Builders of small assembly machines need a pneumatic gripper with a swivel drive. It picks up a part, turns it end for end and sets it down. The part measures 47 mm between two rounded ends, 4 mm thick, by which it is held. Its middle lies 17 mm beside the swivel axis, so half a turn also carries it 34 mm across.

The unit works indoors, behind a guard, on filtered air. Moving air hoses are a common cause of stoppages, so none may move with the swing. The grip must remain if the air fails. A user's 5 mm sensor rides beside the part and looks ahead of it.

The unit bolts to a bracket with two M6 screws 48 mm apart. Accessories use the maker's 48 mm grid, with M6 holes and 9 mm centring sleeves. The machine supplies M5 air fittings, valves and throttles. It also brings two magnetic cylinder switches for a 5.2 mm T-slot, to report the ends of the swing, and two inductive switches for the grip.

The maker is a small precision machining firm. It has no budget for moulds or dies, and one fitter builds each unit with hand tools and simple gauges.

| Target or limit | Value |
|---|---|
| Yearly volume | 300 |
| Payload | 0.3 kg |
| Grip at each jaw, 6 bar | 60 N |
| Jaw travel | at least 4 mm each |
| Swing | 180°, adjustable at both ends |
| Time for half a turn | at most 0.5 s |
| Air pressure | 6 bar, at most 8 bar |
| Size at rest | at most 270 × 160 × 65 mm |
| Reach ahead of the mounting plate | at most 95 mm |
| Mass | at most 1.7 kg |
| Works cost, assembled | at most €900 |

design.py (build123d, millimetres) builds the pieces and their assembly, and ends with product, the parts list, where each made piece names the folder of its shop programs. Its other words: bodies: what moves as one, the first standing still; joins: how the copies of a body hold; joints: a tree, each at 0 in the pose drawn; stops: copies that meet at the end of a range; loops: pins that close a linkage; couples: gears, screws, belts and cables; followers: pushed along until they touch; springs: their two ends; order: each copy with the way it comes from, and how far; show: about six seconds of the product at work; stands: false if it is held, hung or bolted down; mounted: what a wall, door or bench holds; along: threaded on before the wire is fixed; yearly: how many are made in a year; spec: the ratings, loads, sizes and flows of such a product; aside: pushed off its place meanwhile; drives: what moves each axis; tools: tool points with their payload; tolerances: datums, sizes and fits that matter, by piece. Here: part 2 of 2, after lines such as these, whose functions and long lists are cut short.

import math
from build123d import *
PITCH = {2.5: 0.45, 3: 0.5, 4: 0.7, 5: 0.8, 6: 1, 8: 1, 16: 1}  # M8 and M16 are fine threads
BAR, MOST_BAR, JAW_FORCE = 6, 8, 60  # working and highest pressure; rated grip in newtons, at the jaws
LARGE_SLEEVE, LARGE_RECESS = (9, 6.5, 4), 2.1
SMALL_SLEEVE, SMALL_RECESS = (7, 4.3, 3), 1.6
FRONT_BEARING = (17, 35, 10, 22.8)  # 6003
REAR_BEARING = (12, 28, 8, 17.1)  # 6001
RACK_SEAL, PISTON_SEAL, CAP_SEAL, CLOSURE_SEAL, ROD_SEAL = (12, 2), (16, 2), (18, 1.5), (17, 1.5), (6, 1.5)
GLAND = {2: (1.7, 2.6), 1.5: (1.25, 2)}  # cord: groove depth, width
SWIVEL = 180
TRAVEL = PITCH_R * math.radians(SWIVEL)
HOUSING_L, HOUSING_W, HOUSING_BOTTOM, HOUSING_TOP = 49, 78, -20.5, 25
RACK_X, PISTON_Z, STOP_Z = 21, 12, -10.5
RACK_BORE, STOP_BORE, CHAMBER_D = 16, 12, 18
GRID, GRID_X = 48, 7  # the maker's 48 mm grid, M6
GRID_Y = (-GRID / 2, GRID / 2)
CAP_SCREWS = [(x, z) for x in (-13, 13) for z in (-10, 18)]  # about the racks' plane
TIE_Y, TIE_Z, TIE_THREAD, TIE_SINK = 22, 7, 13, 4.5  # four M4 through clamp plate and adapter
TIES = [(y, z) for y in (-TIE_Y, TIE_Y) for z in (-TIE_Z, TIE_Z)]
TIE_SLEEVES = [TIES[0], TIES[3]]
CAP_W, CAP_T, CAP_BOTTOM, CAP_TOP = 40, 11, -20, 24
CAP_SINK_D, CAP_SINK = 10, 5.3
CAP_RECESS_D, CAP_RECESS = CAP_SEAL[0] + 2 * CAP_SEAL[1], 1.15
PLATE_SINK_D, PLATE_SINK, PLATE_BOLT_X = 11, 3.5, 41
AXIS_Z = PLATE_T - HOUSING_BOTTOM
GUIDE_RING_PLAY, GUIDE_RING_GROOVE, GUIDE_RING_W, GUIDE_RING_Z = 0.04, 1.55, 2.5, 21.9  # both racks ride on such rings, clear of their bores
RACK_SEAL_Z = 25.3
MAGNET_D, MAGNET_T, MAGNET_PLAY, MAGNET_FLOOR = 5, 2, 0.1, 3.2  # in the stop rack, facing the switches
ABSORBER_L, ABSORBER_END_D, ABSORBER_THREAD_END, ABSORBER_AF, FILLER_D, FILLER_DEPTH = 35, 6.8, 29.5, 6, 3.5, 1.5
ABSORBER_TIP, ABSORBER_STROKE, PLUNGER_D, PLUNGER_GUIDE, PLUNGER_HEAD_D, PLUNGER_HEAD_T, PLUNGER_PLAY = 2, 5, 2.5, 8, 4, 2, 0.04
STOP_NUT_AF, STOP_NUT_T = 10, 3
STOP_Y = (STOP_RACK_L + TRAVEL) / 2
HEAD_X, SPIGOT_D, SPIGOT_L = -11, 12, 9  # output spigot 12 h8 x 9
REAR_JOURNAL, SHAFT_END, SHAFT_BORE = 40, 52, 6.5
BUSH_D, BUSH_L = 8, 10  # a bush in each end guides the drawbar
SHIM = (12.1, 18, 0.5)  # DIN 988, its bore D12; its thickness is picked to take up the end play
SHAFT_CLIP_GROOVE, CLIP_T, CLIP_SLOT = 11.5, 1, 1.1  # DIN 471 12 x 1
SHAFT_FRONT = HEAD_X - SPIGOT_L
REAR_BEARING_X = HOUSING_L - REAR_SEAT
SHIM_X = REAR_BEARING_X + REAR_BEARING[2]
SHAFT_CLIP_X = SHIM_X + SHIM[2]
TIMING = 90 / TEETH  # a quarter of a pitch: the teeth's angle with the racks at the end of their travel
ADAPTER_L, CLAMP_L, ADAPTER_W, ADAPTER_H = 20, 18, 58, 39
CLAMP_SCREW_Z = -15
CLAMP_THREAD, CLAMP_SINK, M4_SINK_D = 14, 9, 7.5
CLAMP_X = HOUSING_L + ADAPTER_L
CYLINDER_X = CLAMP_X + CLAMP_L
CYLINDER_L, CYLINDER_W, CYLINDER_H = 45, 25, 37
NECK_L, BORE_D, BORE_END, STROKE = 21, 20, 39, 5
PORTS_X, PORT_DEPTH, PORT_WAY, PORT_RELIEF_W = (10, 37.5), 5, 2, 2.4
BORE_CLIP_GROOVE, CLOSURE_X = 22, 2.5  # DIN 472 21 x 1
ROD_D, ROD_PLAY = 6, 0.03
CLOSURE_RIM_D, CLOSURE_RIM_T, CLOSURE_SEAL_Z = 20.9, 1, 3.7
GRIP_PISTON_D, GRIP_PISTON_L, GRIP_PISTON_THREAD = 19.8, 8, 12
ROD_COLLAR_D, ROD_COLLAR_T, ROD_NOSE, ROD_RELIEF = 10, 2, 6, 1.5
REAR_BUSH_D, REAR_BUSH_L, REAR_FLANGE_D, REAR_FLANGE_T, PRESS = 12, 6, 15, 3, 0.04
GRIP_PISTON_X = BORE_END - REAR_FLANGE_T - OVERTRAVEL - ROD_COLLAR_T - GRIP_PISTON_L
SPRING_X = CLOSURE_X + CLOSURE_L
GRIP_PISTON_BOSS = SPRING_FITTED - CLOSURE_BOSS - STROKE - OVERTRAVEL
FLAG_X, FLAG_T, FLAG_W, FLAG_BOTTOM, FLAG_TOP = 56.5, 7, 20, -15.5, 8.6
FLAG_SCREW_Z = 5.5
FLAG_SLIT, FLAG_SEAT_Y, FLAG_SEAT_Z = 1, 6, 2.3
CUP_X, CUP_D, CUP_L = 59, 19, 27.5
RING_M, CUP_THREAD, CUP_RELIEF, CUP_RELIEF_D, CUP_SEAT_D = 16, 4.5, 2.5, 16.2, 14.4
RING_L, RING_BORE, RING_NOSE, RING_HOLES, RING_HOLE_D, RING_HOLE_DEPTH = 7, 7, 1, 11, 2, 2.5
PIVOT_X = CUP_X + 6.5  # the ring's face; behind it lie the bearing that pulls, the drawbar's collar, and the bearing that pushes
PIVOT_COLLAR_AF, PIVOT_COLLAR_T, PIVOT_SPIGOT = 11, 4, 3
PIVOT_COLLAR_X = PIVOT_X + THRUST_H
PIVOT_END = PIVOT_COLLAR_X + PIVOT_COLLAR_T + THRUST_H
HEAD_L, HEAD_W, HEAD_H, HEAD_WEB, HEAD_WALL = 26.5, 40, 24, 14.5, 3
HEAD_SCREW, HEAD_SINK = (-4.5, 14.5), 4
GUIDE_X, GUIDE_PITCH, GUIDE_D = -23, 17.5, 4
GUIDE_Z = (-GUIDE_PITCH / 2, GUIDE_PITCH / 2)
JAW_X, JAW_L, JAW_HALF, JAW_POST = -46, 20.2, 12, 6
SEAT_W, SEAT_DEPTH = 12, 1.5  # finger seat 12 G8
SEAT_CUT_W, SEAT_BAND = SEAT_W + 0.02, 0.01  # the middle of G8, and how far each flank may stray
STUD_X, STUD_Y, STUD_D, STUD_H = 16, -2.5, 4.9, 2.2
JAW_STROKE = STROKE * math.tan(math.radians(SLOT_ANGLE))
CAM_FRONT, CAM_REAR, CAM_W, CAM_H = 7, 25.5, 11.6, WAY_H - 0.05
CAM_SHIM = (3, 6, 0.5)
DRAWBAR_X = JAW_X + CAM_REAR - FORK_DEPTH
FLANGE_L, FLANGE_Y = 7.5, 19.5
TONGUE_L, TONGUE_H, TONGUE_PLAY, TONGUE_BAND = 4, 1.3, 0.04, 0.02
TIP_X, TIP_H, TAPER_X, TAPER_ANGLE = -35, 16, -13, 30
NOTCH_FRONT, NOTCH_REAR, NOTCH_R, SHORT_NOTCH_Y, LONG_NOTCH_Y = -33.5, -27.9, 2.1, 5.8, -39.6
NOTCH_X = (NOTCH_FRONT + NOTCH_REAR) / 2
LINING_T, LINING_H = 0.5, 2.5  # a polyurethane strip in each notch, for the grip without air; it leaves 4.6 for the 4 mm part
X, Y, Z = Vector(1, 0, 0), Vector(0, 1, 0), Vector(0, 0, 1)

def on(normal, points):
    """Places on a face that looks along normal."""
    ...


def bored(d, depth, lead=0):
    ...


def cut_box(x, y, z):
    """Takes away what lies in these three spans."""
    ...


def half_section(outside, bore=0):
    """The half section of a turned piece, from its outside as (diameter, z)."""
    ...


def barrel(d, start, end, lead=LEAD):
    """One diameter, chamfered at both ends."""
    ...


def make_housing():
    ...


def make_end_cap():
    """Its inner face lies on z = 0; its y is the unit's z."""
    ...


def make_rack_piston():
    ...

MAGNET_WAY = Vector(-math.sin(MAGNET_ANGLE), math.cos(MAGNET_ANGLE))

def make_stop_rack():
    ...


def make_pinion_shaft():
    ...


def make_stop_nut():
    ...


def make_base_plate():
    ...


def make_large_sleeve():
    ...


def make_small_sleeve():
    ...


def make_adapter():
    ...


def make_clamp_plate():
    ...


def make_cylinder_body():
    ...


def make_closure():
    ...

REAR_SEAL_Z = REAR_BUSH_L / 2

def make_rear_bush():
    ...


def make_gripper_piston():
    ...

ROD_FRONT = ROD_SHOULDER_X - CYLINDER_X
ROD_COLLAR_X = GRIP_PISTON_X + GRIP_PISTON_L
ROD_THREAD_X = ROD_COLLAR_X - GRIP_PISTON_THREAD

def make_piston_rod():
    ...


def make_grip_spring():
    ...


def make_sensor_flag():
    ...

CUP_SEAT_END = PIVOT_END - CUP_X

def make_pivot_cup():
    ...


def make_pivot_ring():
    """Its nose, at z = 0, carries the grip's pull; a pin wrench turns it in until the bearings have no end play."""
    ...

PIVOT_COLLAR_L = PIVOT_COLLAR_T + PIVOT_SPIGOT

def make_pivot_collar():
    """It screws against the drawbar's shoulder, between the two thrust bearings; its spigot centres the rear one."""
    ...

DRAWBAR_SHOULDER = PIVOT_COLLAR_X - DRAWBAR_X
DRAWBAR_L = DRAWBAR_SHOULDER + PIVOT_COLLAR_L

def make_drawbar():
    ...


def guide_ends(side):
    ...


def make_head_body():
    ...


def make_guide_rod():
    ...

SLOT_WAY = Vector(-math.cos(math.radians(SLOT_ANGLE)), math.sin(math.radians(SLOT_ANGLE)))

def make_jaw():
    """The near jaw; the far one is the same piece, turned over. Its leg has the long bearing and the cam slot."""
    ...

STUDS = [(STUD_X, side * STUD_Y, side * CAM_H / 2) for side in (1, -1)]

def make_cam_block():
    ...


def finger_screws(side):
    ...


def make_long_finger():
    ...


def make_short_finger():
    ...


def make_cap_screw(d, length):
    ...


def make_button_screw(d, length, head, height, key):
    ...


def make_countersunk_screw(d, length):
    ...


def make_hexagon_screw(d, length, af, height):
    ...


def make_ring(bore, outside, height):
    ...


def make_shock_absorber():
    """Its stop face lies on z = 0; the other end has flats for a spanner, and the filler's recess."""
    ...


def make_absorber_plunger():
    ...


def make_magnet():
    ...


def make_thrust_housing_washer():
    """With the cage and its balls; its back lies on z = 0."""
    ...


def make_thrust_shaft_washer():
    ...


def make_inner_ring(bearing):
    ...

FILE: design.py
def make_outer_ring(bearing):
    """With its two shields."""
    bore, outside, width, rim = bearing
    with BuildPart() as ring:
        revolve(half_section(barrel(outside, 0, width, 0.2), rim + 0.4), Axis.Z)
        for normal, z in ((Z, width), (-Z, 0)):
            with on(normal, [(0, 0, z)]):
                bored(outside - (outside - bore) / 5, 0.3)
    return ring.part


def make_o_ring(seal):
    with BuildPart() as ring:
        Torus((seal[0] + seal[1]) / 2, seal[1] / 2)
    return ring.part


def make_split_ring(bore, outside, height, gap):
    with BuildPart() as ring:
        revolve(half_section(barrel(outside, 0, height, 0.2), bore), Axis.Z)
        cut_box((-gap / 2, gap / 2), (-outside, 0), (0, height))
    return ring.part


def make_guide_ring(bore):
    return make_split_ring(bore - 2 * GUIDE_RING_GROOVE, bore - GUIDE_RING_PLAY, GUIDE_RING_W, 1)


def make_notch_lining():
    """As bent into a notch that opens toward -Y; its long edges lie on y = 0."""
    width = NOTCH_REAR - NOTCH_FRONT
    with BuildPart() as lining:
        with BuildSketch():
            RectangleRounded(width, 2 * LINING_H, NOTCH_R)
            RectangleRounded(width - 2 * LINING_T, 2 * (LINING_H - LINING_T), NOTCH_R - LINING_T, mode=Mode.SUBTRACT)
            Rectangle(2 * width, 2 * LINING_H, align=(Align.CENTER, Align.MAX), mode=Mode.SUBTRACT)
        extrude(amount=TIP_H / 2, both=True)
    return lining.part


def make_shaft_circlip():
    inner, band, lug, wide, gap, hole = SHAFT_CLIP_GROOVE / 2, 1.8, 3.3, 3.4, 3.3, 1.7
    across = (gap + wide) / 2
    with BuildPart() as ring:
        with BuildSketch() as flat:
            with Locations((0, 0.2 * band)):
                Circle(inner + 0.8 * band)
            with Locations((-across, -0.6 * inner), (across, -0.6 * inner)):
                Rectangle(wide, inner + lug, align=(Align.CENTER, Align.MAX))
            Circle(inner + lug, mode=Mode.INTERSECT)
            Circle(inner, mode=Mode.SUBTRACT)
            Rectangle(gap, inner + 2 * lug, align=(Align.CENTER, Align.MAX), mode=Mode.SUBTRACT)
            fillet(flat.vertices(), 0.15 * band)
            down = math.sqrt((inner + lug - hole) ** 2 - across**2)
            with Locations((-across, -down), (across, -down)):
                Circle(hole / 2, mode=Mode.SUBTRACT)
        extrude(amount=CLIP_T)
    return ring.part


def make_bore_circlip():
    outer, band, lug, gap, hole = BORE_CLIP_GROOVE / 2, 2.4, 4.2, 5, 2
    reach, across = outer - lug + hole, gap / 2 + hole
    turn = math.asin(across / reach)
    with BuildPart() as ring:
        with BuildSketch() as flat:
            Circle(outer + band)
            with Locations((0, -0.2 * band)):
                Circle(outer - 0.8 * band, mode=Mode.SUBTRACT)
            with Locations(Rot(0, 0, math.degrees(turn))):
                with Locations((-gap / 4, -outer)):
                    Rectangle(2 * hole + gap / 2, 2 * lug)
            mirror(about=Plane.YZ)
            Circle(outer, mode=Mode.INTERSECT)
            Rectangle(gap, 2 * outer, align=(Align.CENTER, Align.MAX), mode=Mode.SUBTRACT)
            fillet(flat.vertices(), 0.2 * band)
            with Locations(*[(side * across, -reach * math.cos(turn)) for side in (-1, 1)]):
                Circle(hole / 2, mode=Mode.SUBTRACT)
        extrude(amount=CLIP_T)
    return ring.part


# ================================================================ Assembly

def at(x=0, y=0, z=0):
    """A milled piece's place, with z from the swivel axis."""
    return Location((x, y, AXIS_Z + z))


def along(way, x=0, y=0, z=0, x_dir=None):
    """The place of a piece whose own Z lies along way."""
    return Location(Plane(origin=(x, y, AXIS_Z + z), z_dir=way, x_dir=x_dir))


if __name__ == "__main__":
    SIDES = (-1, 1)
    end_cap, absorber, plunger, stop_nut = make_end_cap(), make_shock_absorber(), make_absorber_plunger(), make_stop_nut()
    large_sleeve, small_sleeve, jaw, guide_rod = make_large_sleeve(), make_small_sleeve(), make_jaw(), make_guide_rod()
    cap_screw, tie_screw, small_screw = make_cap_screw(5, 12), make_cap_screw(4, 45), make_cap_screw(3, 12)
    base_screw, rod_screw = make_button_screw(6, 16, 10.5, 3.3, 4), make_countersunk_screw(2.5, 6)
    guide_ring, stop_ring = make_guide_ring(RACK_BORE), make_guide_ring(STOP_BORE)
    notch_lining = make_notch_lining()
    drawbar_bush = make_split_ring(ROD_D, BUSH_D + PRESS, BUSH_L, 0.15)
    rack_seal, cap_seal, rod_seal = make_o_ring(RACK_SEAL), make_o_ring(CAP_SEAL), make_o_ring(ROD_SEAL)
    housing_washer, shaft_washer = make_thrust_housing_washer(), make_thrust_shaft_washer()
    piston_place = along(Y, RACK_X, -TRAVEL / 2, PISTON_Z, -Z)
    stop_place = along(Y, RACK_X, TRAVEL / 2, STOP_Z, Z)
    shaft_place = along(X, x_dir=Z) * Rot(0, 0, -TIMING)
    pivot_places = (along(X, PIVOT_X), along(-X, PIVOT_END))
    cap_face = HOUSING_W / 2 + CAP_T

    assembly = Compound(children=[
        at() * make_housing(),  # Housing-1
        Location() * make_base_plate(),  # Base plate-1
        *[along(-Z, GRID_X, y, PLATE_SINK - AXIS_Z) * base_screw for y in GRID_Y],  # Base screw
        *[along(Z, GRID_X, y, HOUSING_BOTTOM - LARGE_RECESS + LARGE_SLEEVE[2] / 2) * large_sleeve for y in GRID_Y],  # Large sleeve
        along(Z, GRID_X, GRID_Y[1], HOUSING_TOP - LARGE_RECESS + LARGE_SLEEVE[2] / 2) * large_sleeve,  # Large sleeve-3
        *[along(side * Y, RACK_X, side * HOUSING_W / 2, 0, -side * X) * end_cap for side in SIDES],  # End cap
        *[along(side * Y, RACK_X, side * (HOUSING_W + CAP_RECESS) / 2, PISTON_Z) * cap_seal for side in SIDES],  # Cap seal
        *[along(side * Y, RACK_X + x, side * (cap_face - CAP_SINK), z) * cap_screw for side in SIDES for x, z in CAP_SCREWS],  # Cap screw
        *[along(side * Y, RACK_X, side * STOP_Y, STOP_Z, X) * absorber for side in SIDES],  # Shock absorber
        along(-Y, RACK_X, ABSORBER_STROKE - STOP_Y, STOP_Z) * plunger,  # Absorber plunger-1
        along(Y, RACK_X, STOP_Y, STOP_Z) * plunger,  # Absorber plunger-2
        *[along(side * Y, RACK_X, side * cap_face, STOP_Z, X) * stop_nut for side in SIDES],  # Stop nut
        piston_place * make_rack_piston(),  # Rack piston-1
        *[piston_place * Pos(0, 0, side * RACK_SEAL_Z) * rack_seal for side in SIDES],  # Rack seal
        *[piston_place * Pos(0, 0, side * GUIDE_RING_Z - GUIDE_RING_W / 2) * guide_ring for side in SIDES],  # Guide ring
        stop_place * make_stop_rack(),  # Stop rack-1
        *[stop_place * Pos(0, 0, side * GUIDE_RING_Z - GUIDE_RING_W / 2) * stop_ring for side in SIDES],  # Stop rack ring
        stop_place * Location(Plane(MAGNET_WAY * MAGNET_FLOOR, z_dir=MAGNET_WAY)) * make_magnet(),  # Switch magnet-1
        shaft_place * make_pinion_shaft(),  # Pinion shaft-1
        along(X) * make_inner_ring(FRONT_BEARING),  # Front bearing inner ring-1
        along(X) * make_outer_ring(FRONT_BEARING),  # Front bearing outer ring-1
        along(X, REAR_BEARING_X) * make_inner_ring(REAR_BEARING),  # Rear bearing inner ring-1
        along(X, REAR_BEARING_X) * make_outer_ring(REAR_BEARING),  # Rear bearing outer ring-1
        along(X, SHIM_X) * make_ring(*SHIM),  # Shaft shim-1
        along(X, SHAFT_CLIP_X) * make_shaft_circlip(),  # Shaft circlip-1
        *[along(X, x) * drawbar_bush for x in (SHAFT_FRONT, SHAFT_END - BUSH_L)],  # Drawbar bush
        at(HOUSING_L) * make_adapter(),  # Adapter-1
        *[along(X, HOUSING_L - SMALL_RECESS + SMALL_SLEEVE[2] / 2, y, z) * small_sleeve for y, z in TIE_SLEEVES],  # Small sleeve
        at(CLAMP_X) * make_clamp_plate(),  # Clamp plate-1
        *[along(X, CYLINDER_X - TIE_SINK, y, z) * tie_screw for y, z in TIES],  # Adapter screw
        along(Y, CLAMP_X + CLAMP_L / 2, ADAPTER_W / 2 - CLAMP_SINK, CLAMP_SCREW_Z) * tie_screw,  # Cylinder clamp screw-1
        at(CYLINDER_X) * make_cylinder_body(),  # Cylinder body-1
        along(X, CYLINDER_X + BORE_END) * make_rear_bush(),  # Rear bush-1
        along(X, CYLINDER_X + CLOSURE_X) * make_closure(),  # Closure-1
        along(X, CYLINDER_X + CLOSURE_X + CLOSURE_SEAL_Z) * make_o_ring(CLOSURE_SEAL),  # Closure seal-1
        *[along(X, CYLINDER_X + x) * rod_seal for x in (CLOSURE_X + CLOSURE_SEAL_Z, BORE_END + REAR_SEAL_Z)],  # Rod seal
        along(X, CYLINDER_X + CLOSURE_X - CLIP_T) * make_bore_circlip(),  # Closure circlip-1
        along(X, CYLINDER_X + SPRING_X) * make_grip_spring(),  # Grip spring-1
        along(X, CYLINDER_X + GRIP_PISTON_X) * make_gripper_piston(),  # Gripper piston-1
        along(X, CYLINDER_X + GRIP_PISTON_X + GRIP_PISTON_L / 2) * make_o_ring(PISTON_SEAL),  # Piston seal-1
        along(X, CYLINDER_X) * make_piston_rod(),  # Piston rod-1
        at(CYLINDER_X + FLAG_X) * make_sensor_flag(),  # Sensor flag-1
        along(Y, CYLINDER_X + FLAG_X + FLAG_T / 2, FLAG_SEAT_Y, FLAG_SCREW_Z) * small_screw,  # Flag screw-1
        along(X, CUP_X) * make_pivot_cup(),  # Pivot cup-1
        along(X, PIVOT_X) * make_pivot_ring(),  # Pivot ring-1
        *[place * housing_washer for place in pivot_places],  # Pivot bearing housing washer
        *[place * shaft_washer for place in pivot_places],  # Pivot bearing shaft washer
        along(X, PIVOT_COLLAR_X) * make_pivot_collar(),  # Pivot collar-1
        along(X, DRAWBAR_X, x_dir=Y) * make_drawbar(),  # Drawbar-1
        at(JAW_X) * make_cam_block(),  # Cam block-1
        along(-X, JAW_X + CAM_FRONT) * make_ring(*CAM_SHIM),  # Drawbar washer-1
        along(-X, JAW_X + CAM_FRONT - CAM_SHIM[2]) * make_hexagon_screw(3, 20, 5.5, 2),  # Drawbar screw-1
        at(HEAD_X) * make_head_body(),  # Head body-1
        along(Z, HEAD_X + HEAD_SCREW[0], HEAD_SCREW[1], HEAD_H / 2 - HEAD_SINK) * make_cap_screw(4, 16),  # Head clamp screw-1
        *[along(Y, HEAD_X + GUIDE_X, 0, z) * guide_rod for z in GUIDE_Z],  # Guide rod
        *[along(side * Y, HEAD_X + x, y, z) * rod_screw for side in SIDES for x, y, z in guide_ends(side)],  # Rod screw
        *[at(JAW_X) * Rot(turn, 0, 0) * jaw for turn in (0, 180)],  # Jaw
        at(JAW_X) * make_long_finger(),  # Long finger-1
        at(JAW_X) * make_short_finger(),  # Short finger-1
        *[at(JAW_X + NOTCH_X, y) * Rot(turn, 0, 0) * notch_lining
          for turn, y in ((180, LONG_NOTCH_Y + LINING_H), (0, SHORT_NOTCH_Y - LINING_H))],  # Notch lining
        *[along(side * Y, JAW_X + x, y, z) * small_screw for side in SIDES for x, y, z in finger_screws(side)],  # Finger screw
    ])


def made(folder, material, finish, **more):
    return {"folder": folder, "material": material, "finish": finish, **more}


def bought(name, finish, **more):
    return {"bought": name, "finish": finish, **more}


def copies(piece, *numbers):
    return [f"{piece}-{n}" for n in numbers]


def put(names, way=None, travel=60, **more):
    step = {"put": [names] if isinstance(names, str) else names, **more}
    return {**step, "from": list(way), "travel": travel} if way else step


def thread(male, size, start, end):
    return {"male": male, "d": size, "pitch": PITCH[size], "from": list(start), "to": list(end)}


def o_ring(seal):
    return bought(f"ORING {seal[0]}x{seal[1]}", "black rubber", material="rubber NBR")


def ptfe_ring(bore, grams):
    size = f"{bore} x {bore - 2 * GUIDE_RING_GROOVE:g} x {GUIDE_RING_W}"
    return bought(f"piston guide ring {size}, split, filled PTFE", "#5a4632 plastic", material="PTFE", grams=grams, flexible=True)


def flanks(x, y, width, band):
    """Both sides of a seat or tongue, each held to its band."""
    return {"features": [{"at": [x, y, side * width / 2], "place": band} for side in (-1, 1)]}


def pivot_bearing(n):
    return [f"Pivot bearing housing washer-{n}", f"Pivot bearing shaft washer-{n}"]


ALUMINIUM, FREE_CUTTING = "aluminium 6061-T6", "free-cutting steel 11SMnPb30"
CASE_STEEL, ALLOY_STEEL = "case-hardening steel 16MnCr5", "alloy steel 42CrMo4"
RED, BLACK, OLIVE, DARK = "#c5222c anodised aluminium", "#333335 anodised aluminium", "#7a7262 anodised aluminium", "#4c4b47 steel"
SHOCK_ABSORBER = "hydraulic shock absorber M8 x 1 with fixed stop, self-compensating, stroke 5 mm, 3 J a stroke, return spring 3 N"
THRUST_BEARING = "thrust ball bearing F6-14M, 6 x 14 x 5"
SEAL_PUSH = (HOUSING_W + TRAVEL + GLAND[RACK_SEAL[1]][1]) / 2 - RACK_SEAL_Z  # brings the piston's far groove out of the housing
RACK_FORCE = BAR / 10 * math.pi / 4 * RACK_BORE**2
GRIP_FORCE = BAR / 10 * math.pi / 4 * (BORE_D**2 - ROD_D**2)
AXIS_POINT = [0, 0, AXIS_Z]
GRIP_POINT = [JAW_X + NOTCH_X, (SHORT_NOTCH_Y + LONG_NOTCH_Y) / 2, AXIS_Z]

product = {
    "name": "Pneumatic gripper-swivel unit, size 20 parallel gripper on a size 16 swivel module",
    "yearly": 300,
    "pieces": {
        "Housing": made("housing", ALUMINIUM, RED),
        "Base plate": made("base_plate", ALUMINIUM, "aluminium"),
        "End cap": made("end_cap", ALUMINIUM, BLACK, threads=[thread(False, 8, (0, STOP_Z, 0), (0, STOP_Z, CAP_T))]),
        "Rack piston": made("rack_piston", ALLOY_STEEL, "steel"),
        "Stop rack": made("stop_rack", ALLOY_STEEL, "steel"),
        "Pinion shaft": made("pinion_shaft", CASE_STEEL, "blackened steel"),
        "Stop nut": made("stop_nut", FREE_CUTTING, "blackened steel", threads=[thread(False, 8, Z * 0, Z * STOP_NUT_T)]),
        "Large sleeve": made("large_sleeve", "stainless steel 303", "stainless steel"),
        "Small sleeve": made("small_sleeve", "stainless steel 303", "stainless steel"),
        "Adapter": made("adapter", ALUMINIUM, RED),
        "Clamp plate": made("clamp_plate", ALUMINIUM, BLACK),
        "Cylinder body": made("cylinder_body", ALUMINIUM, RED),
        "Rear bush": made("rear_bush", "brass C360", "brass"),
        "Closure": made("closure", "brass C360", "brass"),
        "Grip spring": made("grip_spring", "spring steel", "steel"),
        "Gripper piston": made("gripper_piston", ALUMINIUM, "aluminium", threads=[thread(False, 8, -Z * GRIP_PISTON_BOSS, Z * GRIP_PISTON_L)]),
        "Piston rod": made("piston_rod", "stainless steel 303", "stainless steel", threads=[
            thread(True, 8, Z * ROD_THREAD_X, Z * (ROD_COLLAR_X - ROD_RELIEF)),
            thread(True, 4, Z * (ROD_FRONT - ROD_NOSE), Z * (ROD_FRONT - ROD_RELIEF))]),
        "Sensor flag": made("sensor_flag", FREE_CUTTING, "blackened steel"),
        "Pivot cup": made("pivot_cup", FREE_CUTTING, "blackened steel", threads=[
            thread(False, RING_M, Z * 0, Z * CUP_THREAD), thread(False, 4, Z * CUP_SEAT_END, Z * CUP_L)]),
        "Pivot ring": made("pivot_ring", FREE_CUTTING, "blackened steel", threads=[thread(True, RING_M, -Z * RING_L, -Z * RING_NOSE)]),
        "Pivot collar": made("pivot_collar", FREE_CUTTING, "blackened steel", threads=[thread(False, 4, Z * 0, Z * PIVOT_COLLAR_L)]),
        "Drawbar": made("drawbar", "stainless steel 303", "stainless steel", threads=[
            thread(True, 4, Z * (DRAWBAR_SHOULDER + ROD_RELIEF), Z * DRAWBAR_L)]),
        "Cam block": made("cam_block", CASE_STEEL, "steel"),
        "Head body": made("head_body", ALLOY_STEEL, DARK),
        "Guide rod": made("guide_rod", "hardened shaft steel", "steel"),
        "Jaw": made("jaw", CASE_STEEL, DARK),
        "Long finger": made("long_finger", "aluminium 7075-T6", OLIVE),
        "Short finger": made("short_finger", "aluminium 7075-T6", OLIVE),
        "Base screw": bought("ISO7380 M6x16", "zinc steel"),
        "Cap screw": bought("ISO4762 M5x12", "zinc steel"),
        "Adapter screw": bought("ISO4762 M4x45", "zinc steel"),
        "Cylinder clamp screw": bought("ISO4762 M4x45", "blackened steel"),
        "Head clamp screw": bought("ISO4762 M4x16", "zinc steel"),
        "Flag screw": bought("ISO4762 M3x12", "zinc steel"),
        "Finger screw": bought("ISO4762 M3x12", "blackened steel"),
        "Rod screw": bought("ISO10642 M2.5x6", "zinc steel"),
        "Drawbar screw": bought("ISO4017 M3x20", "zinc steel"),
        "Drawbar washer": bought("shim ring 3 x 6 x 0.5, steel, DIN 988", "steel", material="steel strip, cold rolled", grams=0.083),
        "Shaft shim": bought("shim ring 12 x 18 x 0.5, steel, DIN 988", "steel", material="steel strip, cold rolled", grams=0.555),
        "Shaft circlip": bought("shaft circlip DIN 471 12 x 1, groove 11.5 x 1.1", "blackened spring steel",
                                material="spring steel", grams=0.496, flexible=True),
        "Closure circlip": bought("bore circlip DIN 472 21 x 1, groove 22 x 1.1", "blackened spring steel",
                                  material="spring steel", grams=0.95, flexible=True),
        "Drawbar bush": bought("wrapped composite bush 6 x 8 x 10", "tin-plated steel",
                               material="mild steel strip with sintered bronze and PTFE lining", grams=1.65),
        "Guide ring": ptfe_ring(RACK_BORE, 0.5),
        "Stop rack ring": ptfe_ring(STOP_BORE, 0.3),
        "Notch lining": bought(f"polyurethane strip {TIP_H} x 8 x {LINING_T}", "black rubber", material="polyurethane rubber", grams=0.08),
        "Switch magnet": bought(f"MAGNET {MAGNET_D}x{MAGNET_T}", "nickel"),
        "Shock absorber": bought(SHOCK_ABSORBER, "blackened steel", material="hardened steel", grams=9,
                                 threads=[thread(True, 8, Z * ABSORBER_TIP, Z * ABSORBER_THREAD_END)]),
        "Absorber plunger": bought(SHOCK_ABSORBER, "steel", material="hardened steel", grams=0.7),
        "Front bearing inner ring": bought("BEARING 6003", "steel", grams=13),
        "Front bearing outer ring": bought("BEARING 6003", "steel", grams=26),
        "Rear bearing inner ring": bought("BEARING 6001", "steel", grams=7),
        "Rear bearing outer ring": bought("BEARING 6001", "steel", grams=15),
        "Pivot bearing housing washer": bought(THRUST_BEARING, "steel", material="bearing steel 100Cr6", grams=2.1),
        "Pivot bearing shaft washer": bought(THRUST_BEARING, "steel", material="bearing steel 100Cr6", grams=1.3),
        "Cap seal": o_ring(CAP_SEAL),
        "Closure seal": o_ring(CLOSURE_SEAL),
        "Rack seal": o_ring(RACK_SEAL),
        "Piston seal": o_ring(PISTON_SEAL),
        "Rod seal": o_ring(ROD_SEAL),
    },
    "tolerances": {
        "Jaw": flanks(FLANGE_L - TONGUE_L / 2, SEAT_DEPTH / 2 - JAW_HALF, SEAT_CUT_W, SEAT_BAND),
        **{finger: flanks(FLANGE_L - TONGUE_L / 2, side * (JAW_HALF - TONGUE_H / 2), SEAT_W - TONGUE_PLAY, TONGUE_BAND)
           for finger, side in (("Long finger", -1), ("Short finger", 1))},
    },
    "bodies": {
        "frame": ["Housing-1"],
        "head": ["Pinion shaft-1", "Front bearing inner ring-1", "Rear bearing inner ring-1", "Shaft shim-1", "Shaft circlip-1",
                 *copies("Drawbar bush", 1, 2), "Head body-1", "Head clamp screw-1", *copies("Guide rod", 1, 2), *copies("Rod screw", 1, 2, 3, 4)],
        "rack piston": ["Rack piston-1", *copies("Rack seal", 1, 2), *copies("Guide ring", 1, 2)],
        "stop rack": ["Stop rack-1", *copies("Stop rack ring", 1, 2), "Switch magnet-1"],
        "near plunger": ["Absorber plunger-1"],
        "far plunger": ["Absorber plunger-2"],
        "gripper piston": ["Gripper piston-1", "Piston seal-1", "Piston rod-1", "Sensor flag-1", "Flag screw-1", "Pivot cup-1", "Pivot ring-1",
                           *copies("Pivot bearing housing washer", 1, 2)],
        "drawbar": ["Drawbar-1", *copies("Pivot bearing shaft washer", 1, 2), "Pivot collar-1", "Cam block-1", "Drawbar washer-1", "Drawbar screw-1"],
        "near jaw": ["Jaw-1", "Long finger-1", "Notch lining-1", *copies("Finger screw", 1, 2)],
        "far jaw": ["Jaw-2", "Short finger-1", "Notch lining-2", *copies("Finger screw", 3, 4)],
    },
    "joins": [
        ["Front bearing inner ring-1", "Pinion shaft-1", "press"],
        ["Rear bearing outer ring-1", "Housing-1", "press"],
        *[[bush, "Pinion shaft-1", "press"] for bush in copies("Drawbar bush", 1, 2)],
        *[[rod, "Head body-1", "press"] for rod in copies("Guide rod", 1, 2)],
        ["Rear bush-1", "Cylinder body-1", "press"],  # with sealant; the air holds it on its flange
        ["Switch magnet-1", "Stop rack-1", "glue"],
        ["Notch lining-1", "Long finger-1", "glue"],
        ["Notch lining-2", "Short finger-1", "glue"],
        ["Gripper piston-1", "Piston rod-1", "glue"],  # also seals the thread
        # The next are threads with a medium threadlocker, which a wrench undoes
        ["Pivot collar-1", "Drawbar-1", "glue"],
        ["Pivot ring-1", "Pivot cup-1", "glue"],
        ["Pivot cup-1", "Piston rod-1", "glue"],
        ["Drawbar screw-1", "Drawbar-1", "glue"],
        *[[f"Rod screw-{n + 1}", f"Guide rod-{n % 2 + 1}", "glue"] for n in range(4)],
        ["Head body-1", "Pinion shaft-1", "clamp"],
        ["Clamp plate-1", "Cylinder body-1", "clamp"],  # at any angle, once the two lower adapter screws are slackened
        ["Sensor flag-1", "Piston rod-1", "clamp"],
        ["Large sleeve-3", "Housing-1", "rests"],
    ],
    "joints": [
        {"name": "swivel", "type": "hinge", "on": "frame", "moves": "head", "at": AXIS_POINT, "axis": -X, "range": [0, SWIVEL]},
        {"name": "rack stroke", "type": "slide", "on": "frame", "moves": "rack piston",
         "at": [RACK_X, 0, AXIS_Z + PISTON_Z], "axis": Y, "range": [0, TRAVEL]},
        {"name": "stop stroke", "type": "slide", "on": "frame", "moves": "stop rack",
         "at": [RACK_X, 0, AXIS_Z + STOP_Z], "axis": -Y, "range": [0, TRAVEL]},
        *[{"name": f"{end} plunger stroke", "type": "slide", "on": "frame", "moves": f"{end} plunger",
           "at": [RACK_X, side * STOP_Y, AXIS_Z + STOP_Z], "axis": -Y, "range": [0, ABSORBER_STROKE]} for end, side in (("near", -1), ("far", 1))],
        {"name": "grip", "type": "slide", "on": "frame", "moves": "gripper piston",
         "at": [CYLINDER_X + GRIP_PISTON_X, 0, AXIS_Z], "axis": -X, "range": [0, STROKE]},
        {"name": "drawbar stroke", "type": "slide", "on": "head", "moves": "drawbar", "at": [HEAD_X, 0, AXIS_Z], "axis": -X, "range": [0, STROKE]},
        {"name": "near jaw stroke", "type": "slide", "on": "head", "moves": "near jaw",
         "at": [HEAD_X + GUIDE_X, 0, AXIS_Z + GUIDE_Z[1]], "axis": -Y, "range": [0, JAW_STROKE]},
        {"name": "far jaw stroke", "type": "slide", "on": "head", "moves": "far jaw",
         "at": [HEAD_X + GUIDE_X, 0, AXIS_Z + GUIDE_Z[0]], "axis": Y, "range": [0, JAW_STROKE]},
    ],
    "couples": [  # teeth, cams and guide rods are greased for life
        {"follows": "swivel", "drive": "rack stroke", "ratio": SWIVEL / TRAVEL, "between": ["Pinion shaft-1", "Rack piston-1"]},
        {"follows": "stop stroke", "drive": "swivel", "ratio": TRAVEL / SWIVEL, "between": ["Stop rack-1", "Pinion shaft-1"]},
    ],
    "loops": [
        {"between": ["gripper piston", "drawbar"], "at": [PIVOT_COLLAR_X + PIVOT_COLLAR_T / 2, 0, AXIS_Z], "axis": X},  # the pivot bearing
        *[{"between": [body, "drawbar"], "type": "slot", "at": [JAW_X + x, y, AXIS_Z + z + side * STUD_H / 2],
           "axis": Z, "along": [SLOT_WAY.X, side * SLOT_WAY.Y, 0]}
          for body, side, (x, y, z) in zip(("near jaw", "far jaw"), (1, -1), STUDS)],
    ],
    # Each shock absorber screws in 12 mm, which sets the swing from 180 degrees down to 0; both stand set and locked at the full swing
    "stops": [
        {"joint": "swivel", "at": 0, "between": ["Stop rack-1", "Shock absorber-2"]},
        {"joint": "swivel", "at": SWIVEL, "between": ["Stop rack-1", "Shock absorber-1"]},
        {"joint": "grip", "at": 0, "between": ["Jaw-1", "Jaw-2"]},
        {"joint": "grip", "at": STROKE, "between": ["Jaw-1", "Head body-1"]},
    ],
    "followers": [  # each absorber's own spring sends its plunger out after the rack
        {"joint": "near plunger stroke", "between": ["Absorber plunger-1", "Stop rack-1"], "toward": -1},
        {"joint": "far plunger stroke", "between": ["Absorber plunger-2", "Stop rack-1"], "toward": 1},
    ],
    "springs": [{"copy": "Grip spring-1", "from": ["frame", [CYLINDER_X + SPRING_X, 0, AXIS_Z]],
                 "to": ["gripper piston", [CYLINDER_X + GRIP_PISTON_X, 0, AXIS_Z]]}],
    # Supply: air at 6 bar from two 5/2 valves of the machine, through an M5 port in each end cap and two under the cylinder.
    # The unit has no electrics. The machine brings the hoses and four 24 V switches: two in the housing's T-slot, which read the stop rack's
    # magnet at any set swing, and two for the cylinder's end wall, which are to read the flag. Ratings are at 6 bar, peaks at 8 bar.
    # At the swivel the rack gives 0.76 N m, 1 N m at the peak, and 450 degrees a second, to which the machine's throttles must hold it.
    "drives": [
        {"joint": "rack stroke", "by": ["Housing-1", "Rack piston-1"], "rated": 100, "peak": 130, "speed": 60},
        {"joint": "grip", "by": ["Cylinder body-1", "Gripper piston-1"], "rated": 155, "peak": 205, "speed": 31},
    ],
    "tools": [{"on": "Long finger-1", "at": GRIP_POINT, "payload_kg": 0.3}],
    "order": [
        {"group": "rack piston", "steps": [put("Rack piston-1"), put(copies("Guide ring", 1, 2), in_place="opened"), put("Rack seal-1", -Y, 10)]},
        {"group": "stop rack", "steps": [
            put("Stop rack-1"), put("Switch magnet-1", X * MAGNET_WAY.Y + Z * MAGNET_WAY.X, 10), put(copies("Stop rack ring", 1, 2), in_place="opened")]},
        {"group": "shaft", "steps": [
            put("Pinion shaft-1"), put("Drawbar bush-1", -X, 15), put("Drawbar bush-2", X, 15),
            put(["Front bearing inner ring-1", "Front bearing outer ring-1"], X)]},
        {"group": "piston", "steps": [put("Piston rod-1"), put("Gripper piston-1", -X), put("Piston seal-1", X, 40)]},
        {"group": "rear bush", "steps": [put("Rear bush-1"), put("Rod seal-2", X, 10)]},
        {"group": "closure", "steps": [put("Closure-1"), put("Rod seal-1", -X, 10), put("Closure seal-1", -X, 10)]},
        {"group": "drawbar", "steps": [
            put("Drawbar-1"), put(pivot_bearing(1), X, 20), put("Pivot collar-1", X, 10), put(pivot_bearing(2), X, 10),
            put("Pivot cup-1", X, 30), put("Pivot ring-1", -X, 100)]},
        {"group": "cylinder", "steps": [
            put("Cylinder body-1"), put("@rear bush", -X, 80), put("@piston", -X, 100),
            {"put": ["Sensor flag-1"], "path": [[4, 0, 0], [0, 0, -40]],
             "aside": {name: [-STROKE, 0, 0] for name in ("Piston rod-1", "Gripper piston-1", "Piston seal-1")}},
            put("Flag screw-1", Y, 30), put("Grip spring-1", -X), put("@closure", -X), put("Closure circlip-1", -X, 30),
            put("Clamp plate-1", -X, 30), put("Cylinder clamp screw-1", Y), put("@drawbar", -X, 30)]},
        {"group": "head", "steps": [
            put("Jaw-1"), put("Cam block-1", -Z, 30), put("Jaw-2", -Z, 30), put("Head body-1", X, 30),
            put(copies("Guide rod", 1, 2), Y), put(copies("Rod screw", 1, 2), -Y, 15), put(copies("Rod screw", 3, 4), Y, 15)]},
        {"group": "long finger", "steps": [put("Long finger-1"), put("Notch lining-1", Y, 10)]},
        {"group": "short finger", "steps": [put("Short finger-1"), put("Notch lining-2", -Y, 10)]},
        put("Housing-1"), put(["Rear bearing inner ring-1", "Rear bearing outer ring-1"], X, 20), put("@rack piston", -Y, 80),
        # No seal crosses the pinion's window: the piston is pushed on until its far groove stands out, takes its seal there, and is drawn back.
        put("Rack seal-2", Y, 40, aside={name: [0, SEAL_PUSH, 0] for name in ("Rack piston-1", "Rack seal-1", *copies("Guide ring", 1, 2))}),
        # The gauge lies on the housing's far end and holds both racks as drawn; the shaft slides in by hand, with its lock hole up.
        put("@stop rack", Y), put("@shaft", -X), put("Shaft shim-1", X, 10), put("Shaft circlip-1", X, 10),
        put("Cap seal-1", -Y, 10), put("End cap-1", -Y, 20), put(copies("Cap screw", 1, 2, 3, 4), -Y, 20),
        put(["Shock absorber-1", "Absorber plunger-1"], -Y, 30), put("Stop nut-1", -Y, 30),
        put("Cap seal-2", Y, 10), put("End cap-2", Y, 20), put(copies("Cap screw", 5, 6, 7, 8), Y, 20),
        put(["Shock absorber-2", "Absorber plunger-2"], Y, 30), put("Stop nut-2", Y, 30),
        put(copies("Small sleeve", 1, 2), X, 10), put("Adapter-1", X, 20), put("@cylinder", X, 110), put(copies("Adapter screw", 1, 2, 3, 4), X),
        put("@head", -X, 30), put("Drawbar washer-1", -X, 20), put("Drawbar screw-1", -X, 40), put("Head clamp screw-1", Z, 30),
        put("@long finger", -Y, 30), put(copies("Finger screw", 1, 2), -Y, 20), put("@short finger", Y, 30), put(copies("Finger screw", 3, 4), Y, 20),
        put(copies("Large sleeve", 1, 2), -Z, 10), put("Base plate-1", -Z, 20), put(copies("Base screw", 1, 2), -Z, 25), put("Large sleeve-3", Z, 10),
    ],
    "show": [
        {"move": {"grip": STROKE}, "seconds": 0.6},
        {"move": {"grip": 0}, "seconds": 0.6},
        {"move": {"rack stroke": TRAVEL}, "seconds": 1.8},
        {"move": {"grip": STROKE}, "seconds": 0.6},
        {"move": {"grip": 0}, "seconds": 0.6},
        {"move": {"rack stroke": 0}, "seconds": 1.8},
    ],
    "stands": False,
    "mounted": ["Base plate-1"],  # on a bracket inside the machine's guard; the head overhangs, as open jaws sweep 0.4 below the plate

    "spec": {
        "grams": 1410,
        "size": [242, 143, 57.5],
        "work": [
            {"drive": "rack stroke", "by": "fluid", "out": "swivel", "travel": SWIVEL, "newtons": 750, "rated": RACK_FORCE},
            # The grip is that of closing, greased, from shut to open: 61 to 74 N at the jaws' face, where it is rated, and 47 to 60 N
            # at these long fingers' notches; opening against the spring gives half
            {"drive": "grip", "by": "fluid", "out": "near jaw stroke", "travel": JAW_STROKE, "newtons": JAW_FORCE, "rated": GRIP_FORCE},
        ],
        "loads": [
            *[{"in": body, "bar": MOST_BAR} for body in ("Housing-1", "Cylinder body-1")],
            {"joint": "swivel", "newton_metres": 1.5},  # while a shock absorber brakes the swing at 8 bar
            *[{"on": finger, "newtons": JAW_FORCE, "way": [0, side, 0], "at": [GRIP_POINT[0], y, AXIS_Z]}
              for finger, side, y in (("Long finger-1", -1, LONG_NOTCH_Y), ("Short finger-1", 1, SHORT_NOTCH_Y))],
        ],
        "mates": [["End cap-1", "M5"], ["End cap-2", "M5"], ["Cylinder body-1", "M5"], ["Housing-1", "M6"], ["Base plate-1", "M6"]],
        "flows": [
            *[{"of": "air", "bar": BAR, "bore": 2, "in": [RACK_X, side * (HOUSING_W / 2 + CAP_T - 1), AXIS_Z + PISTON_Z],
               "out": [RACK_X, side * (HOUSING_W / 2 + CAP_RECESS - 0.2), AXIS_Z + PISTON_Z]} for side in (-1, 1)],
            *[{"of": "air", "bar": BAR, "bore": 1.5, "in": [CYLINDER_X + x, 0, AXIS_Z - CYLINDER_H / 2 + 1],
               "out": [CYLINDER_X + x, 0, AXIS_Z - BORE_D / 2 + 0.6]} for x in PORTS_X],
        ],
    },
}
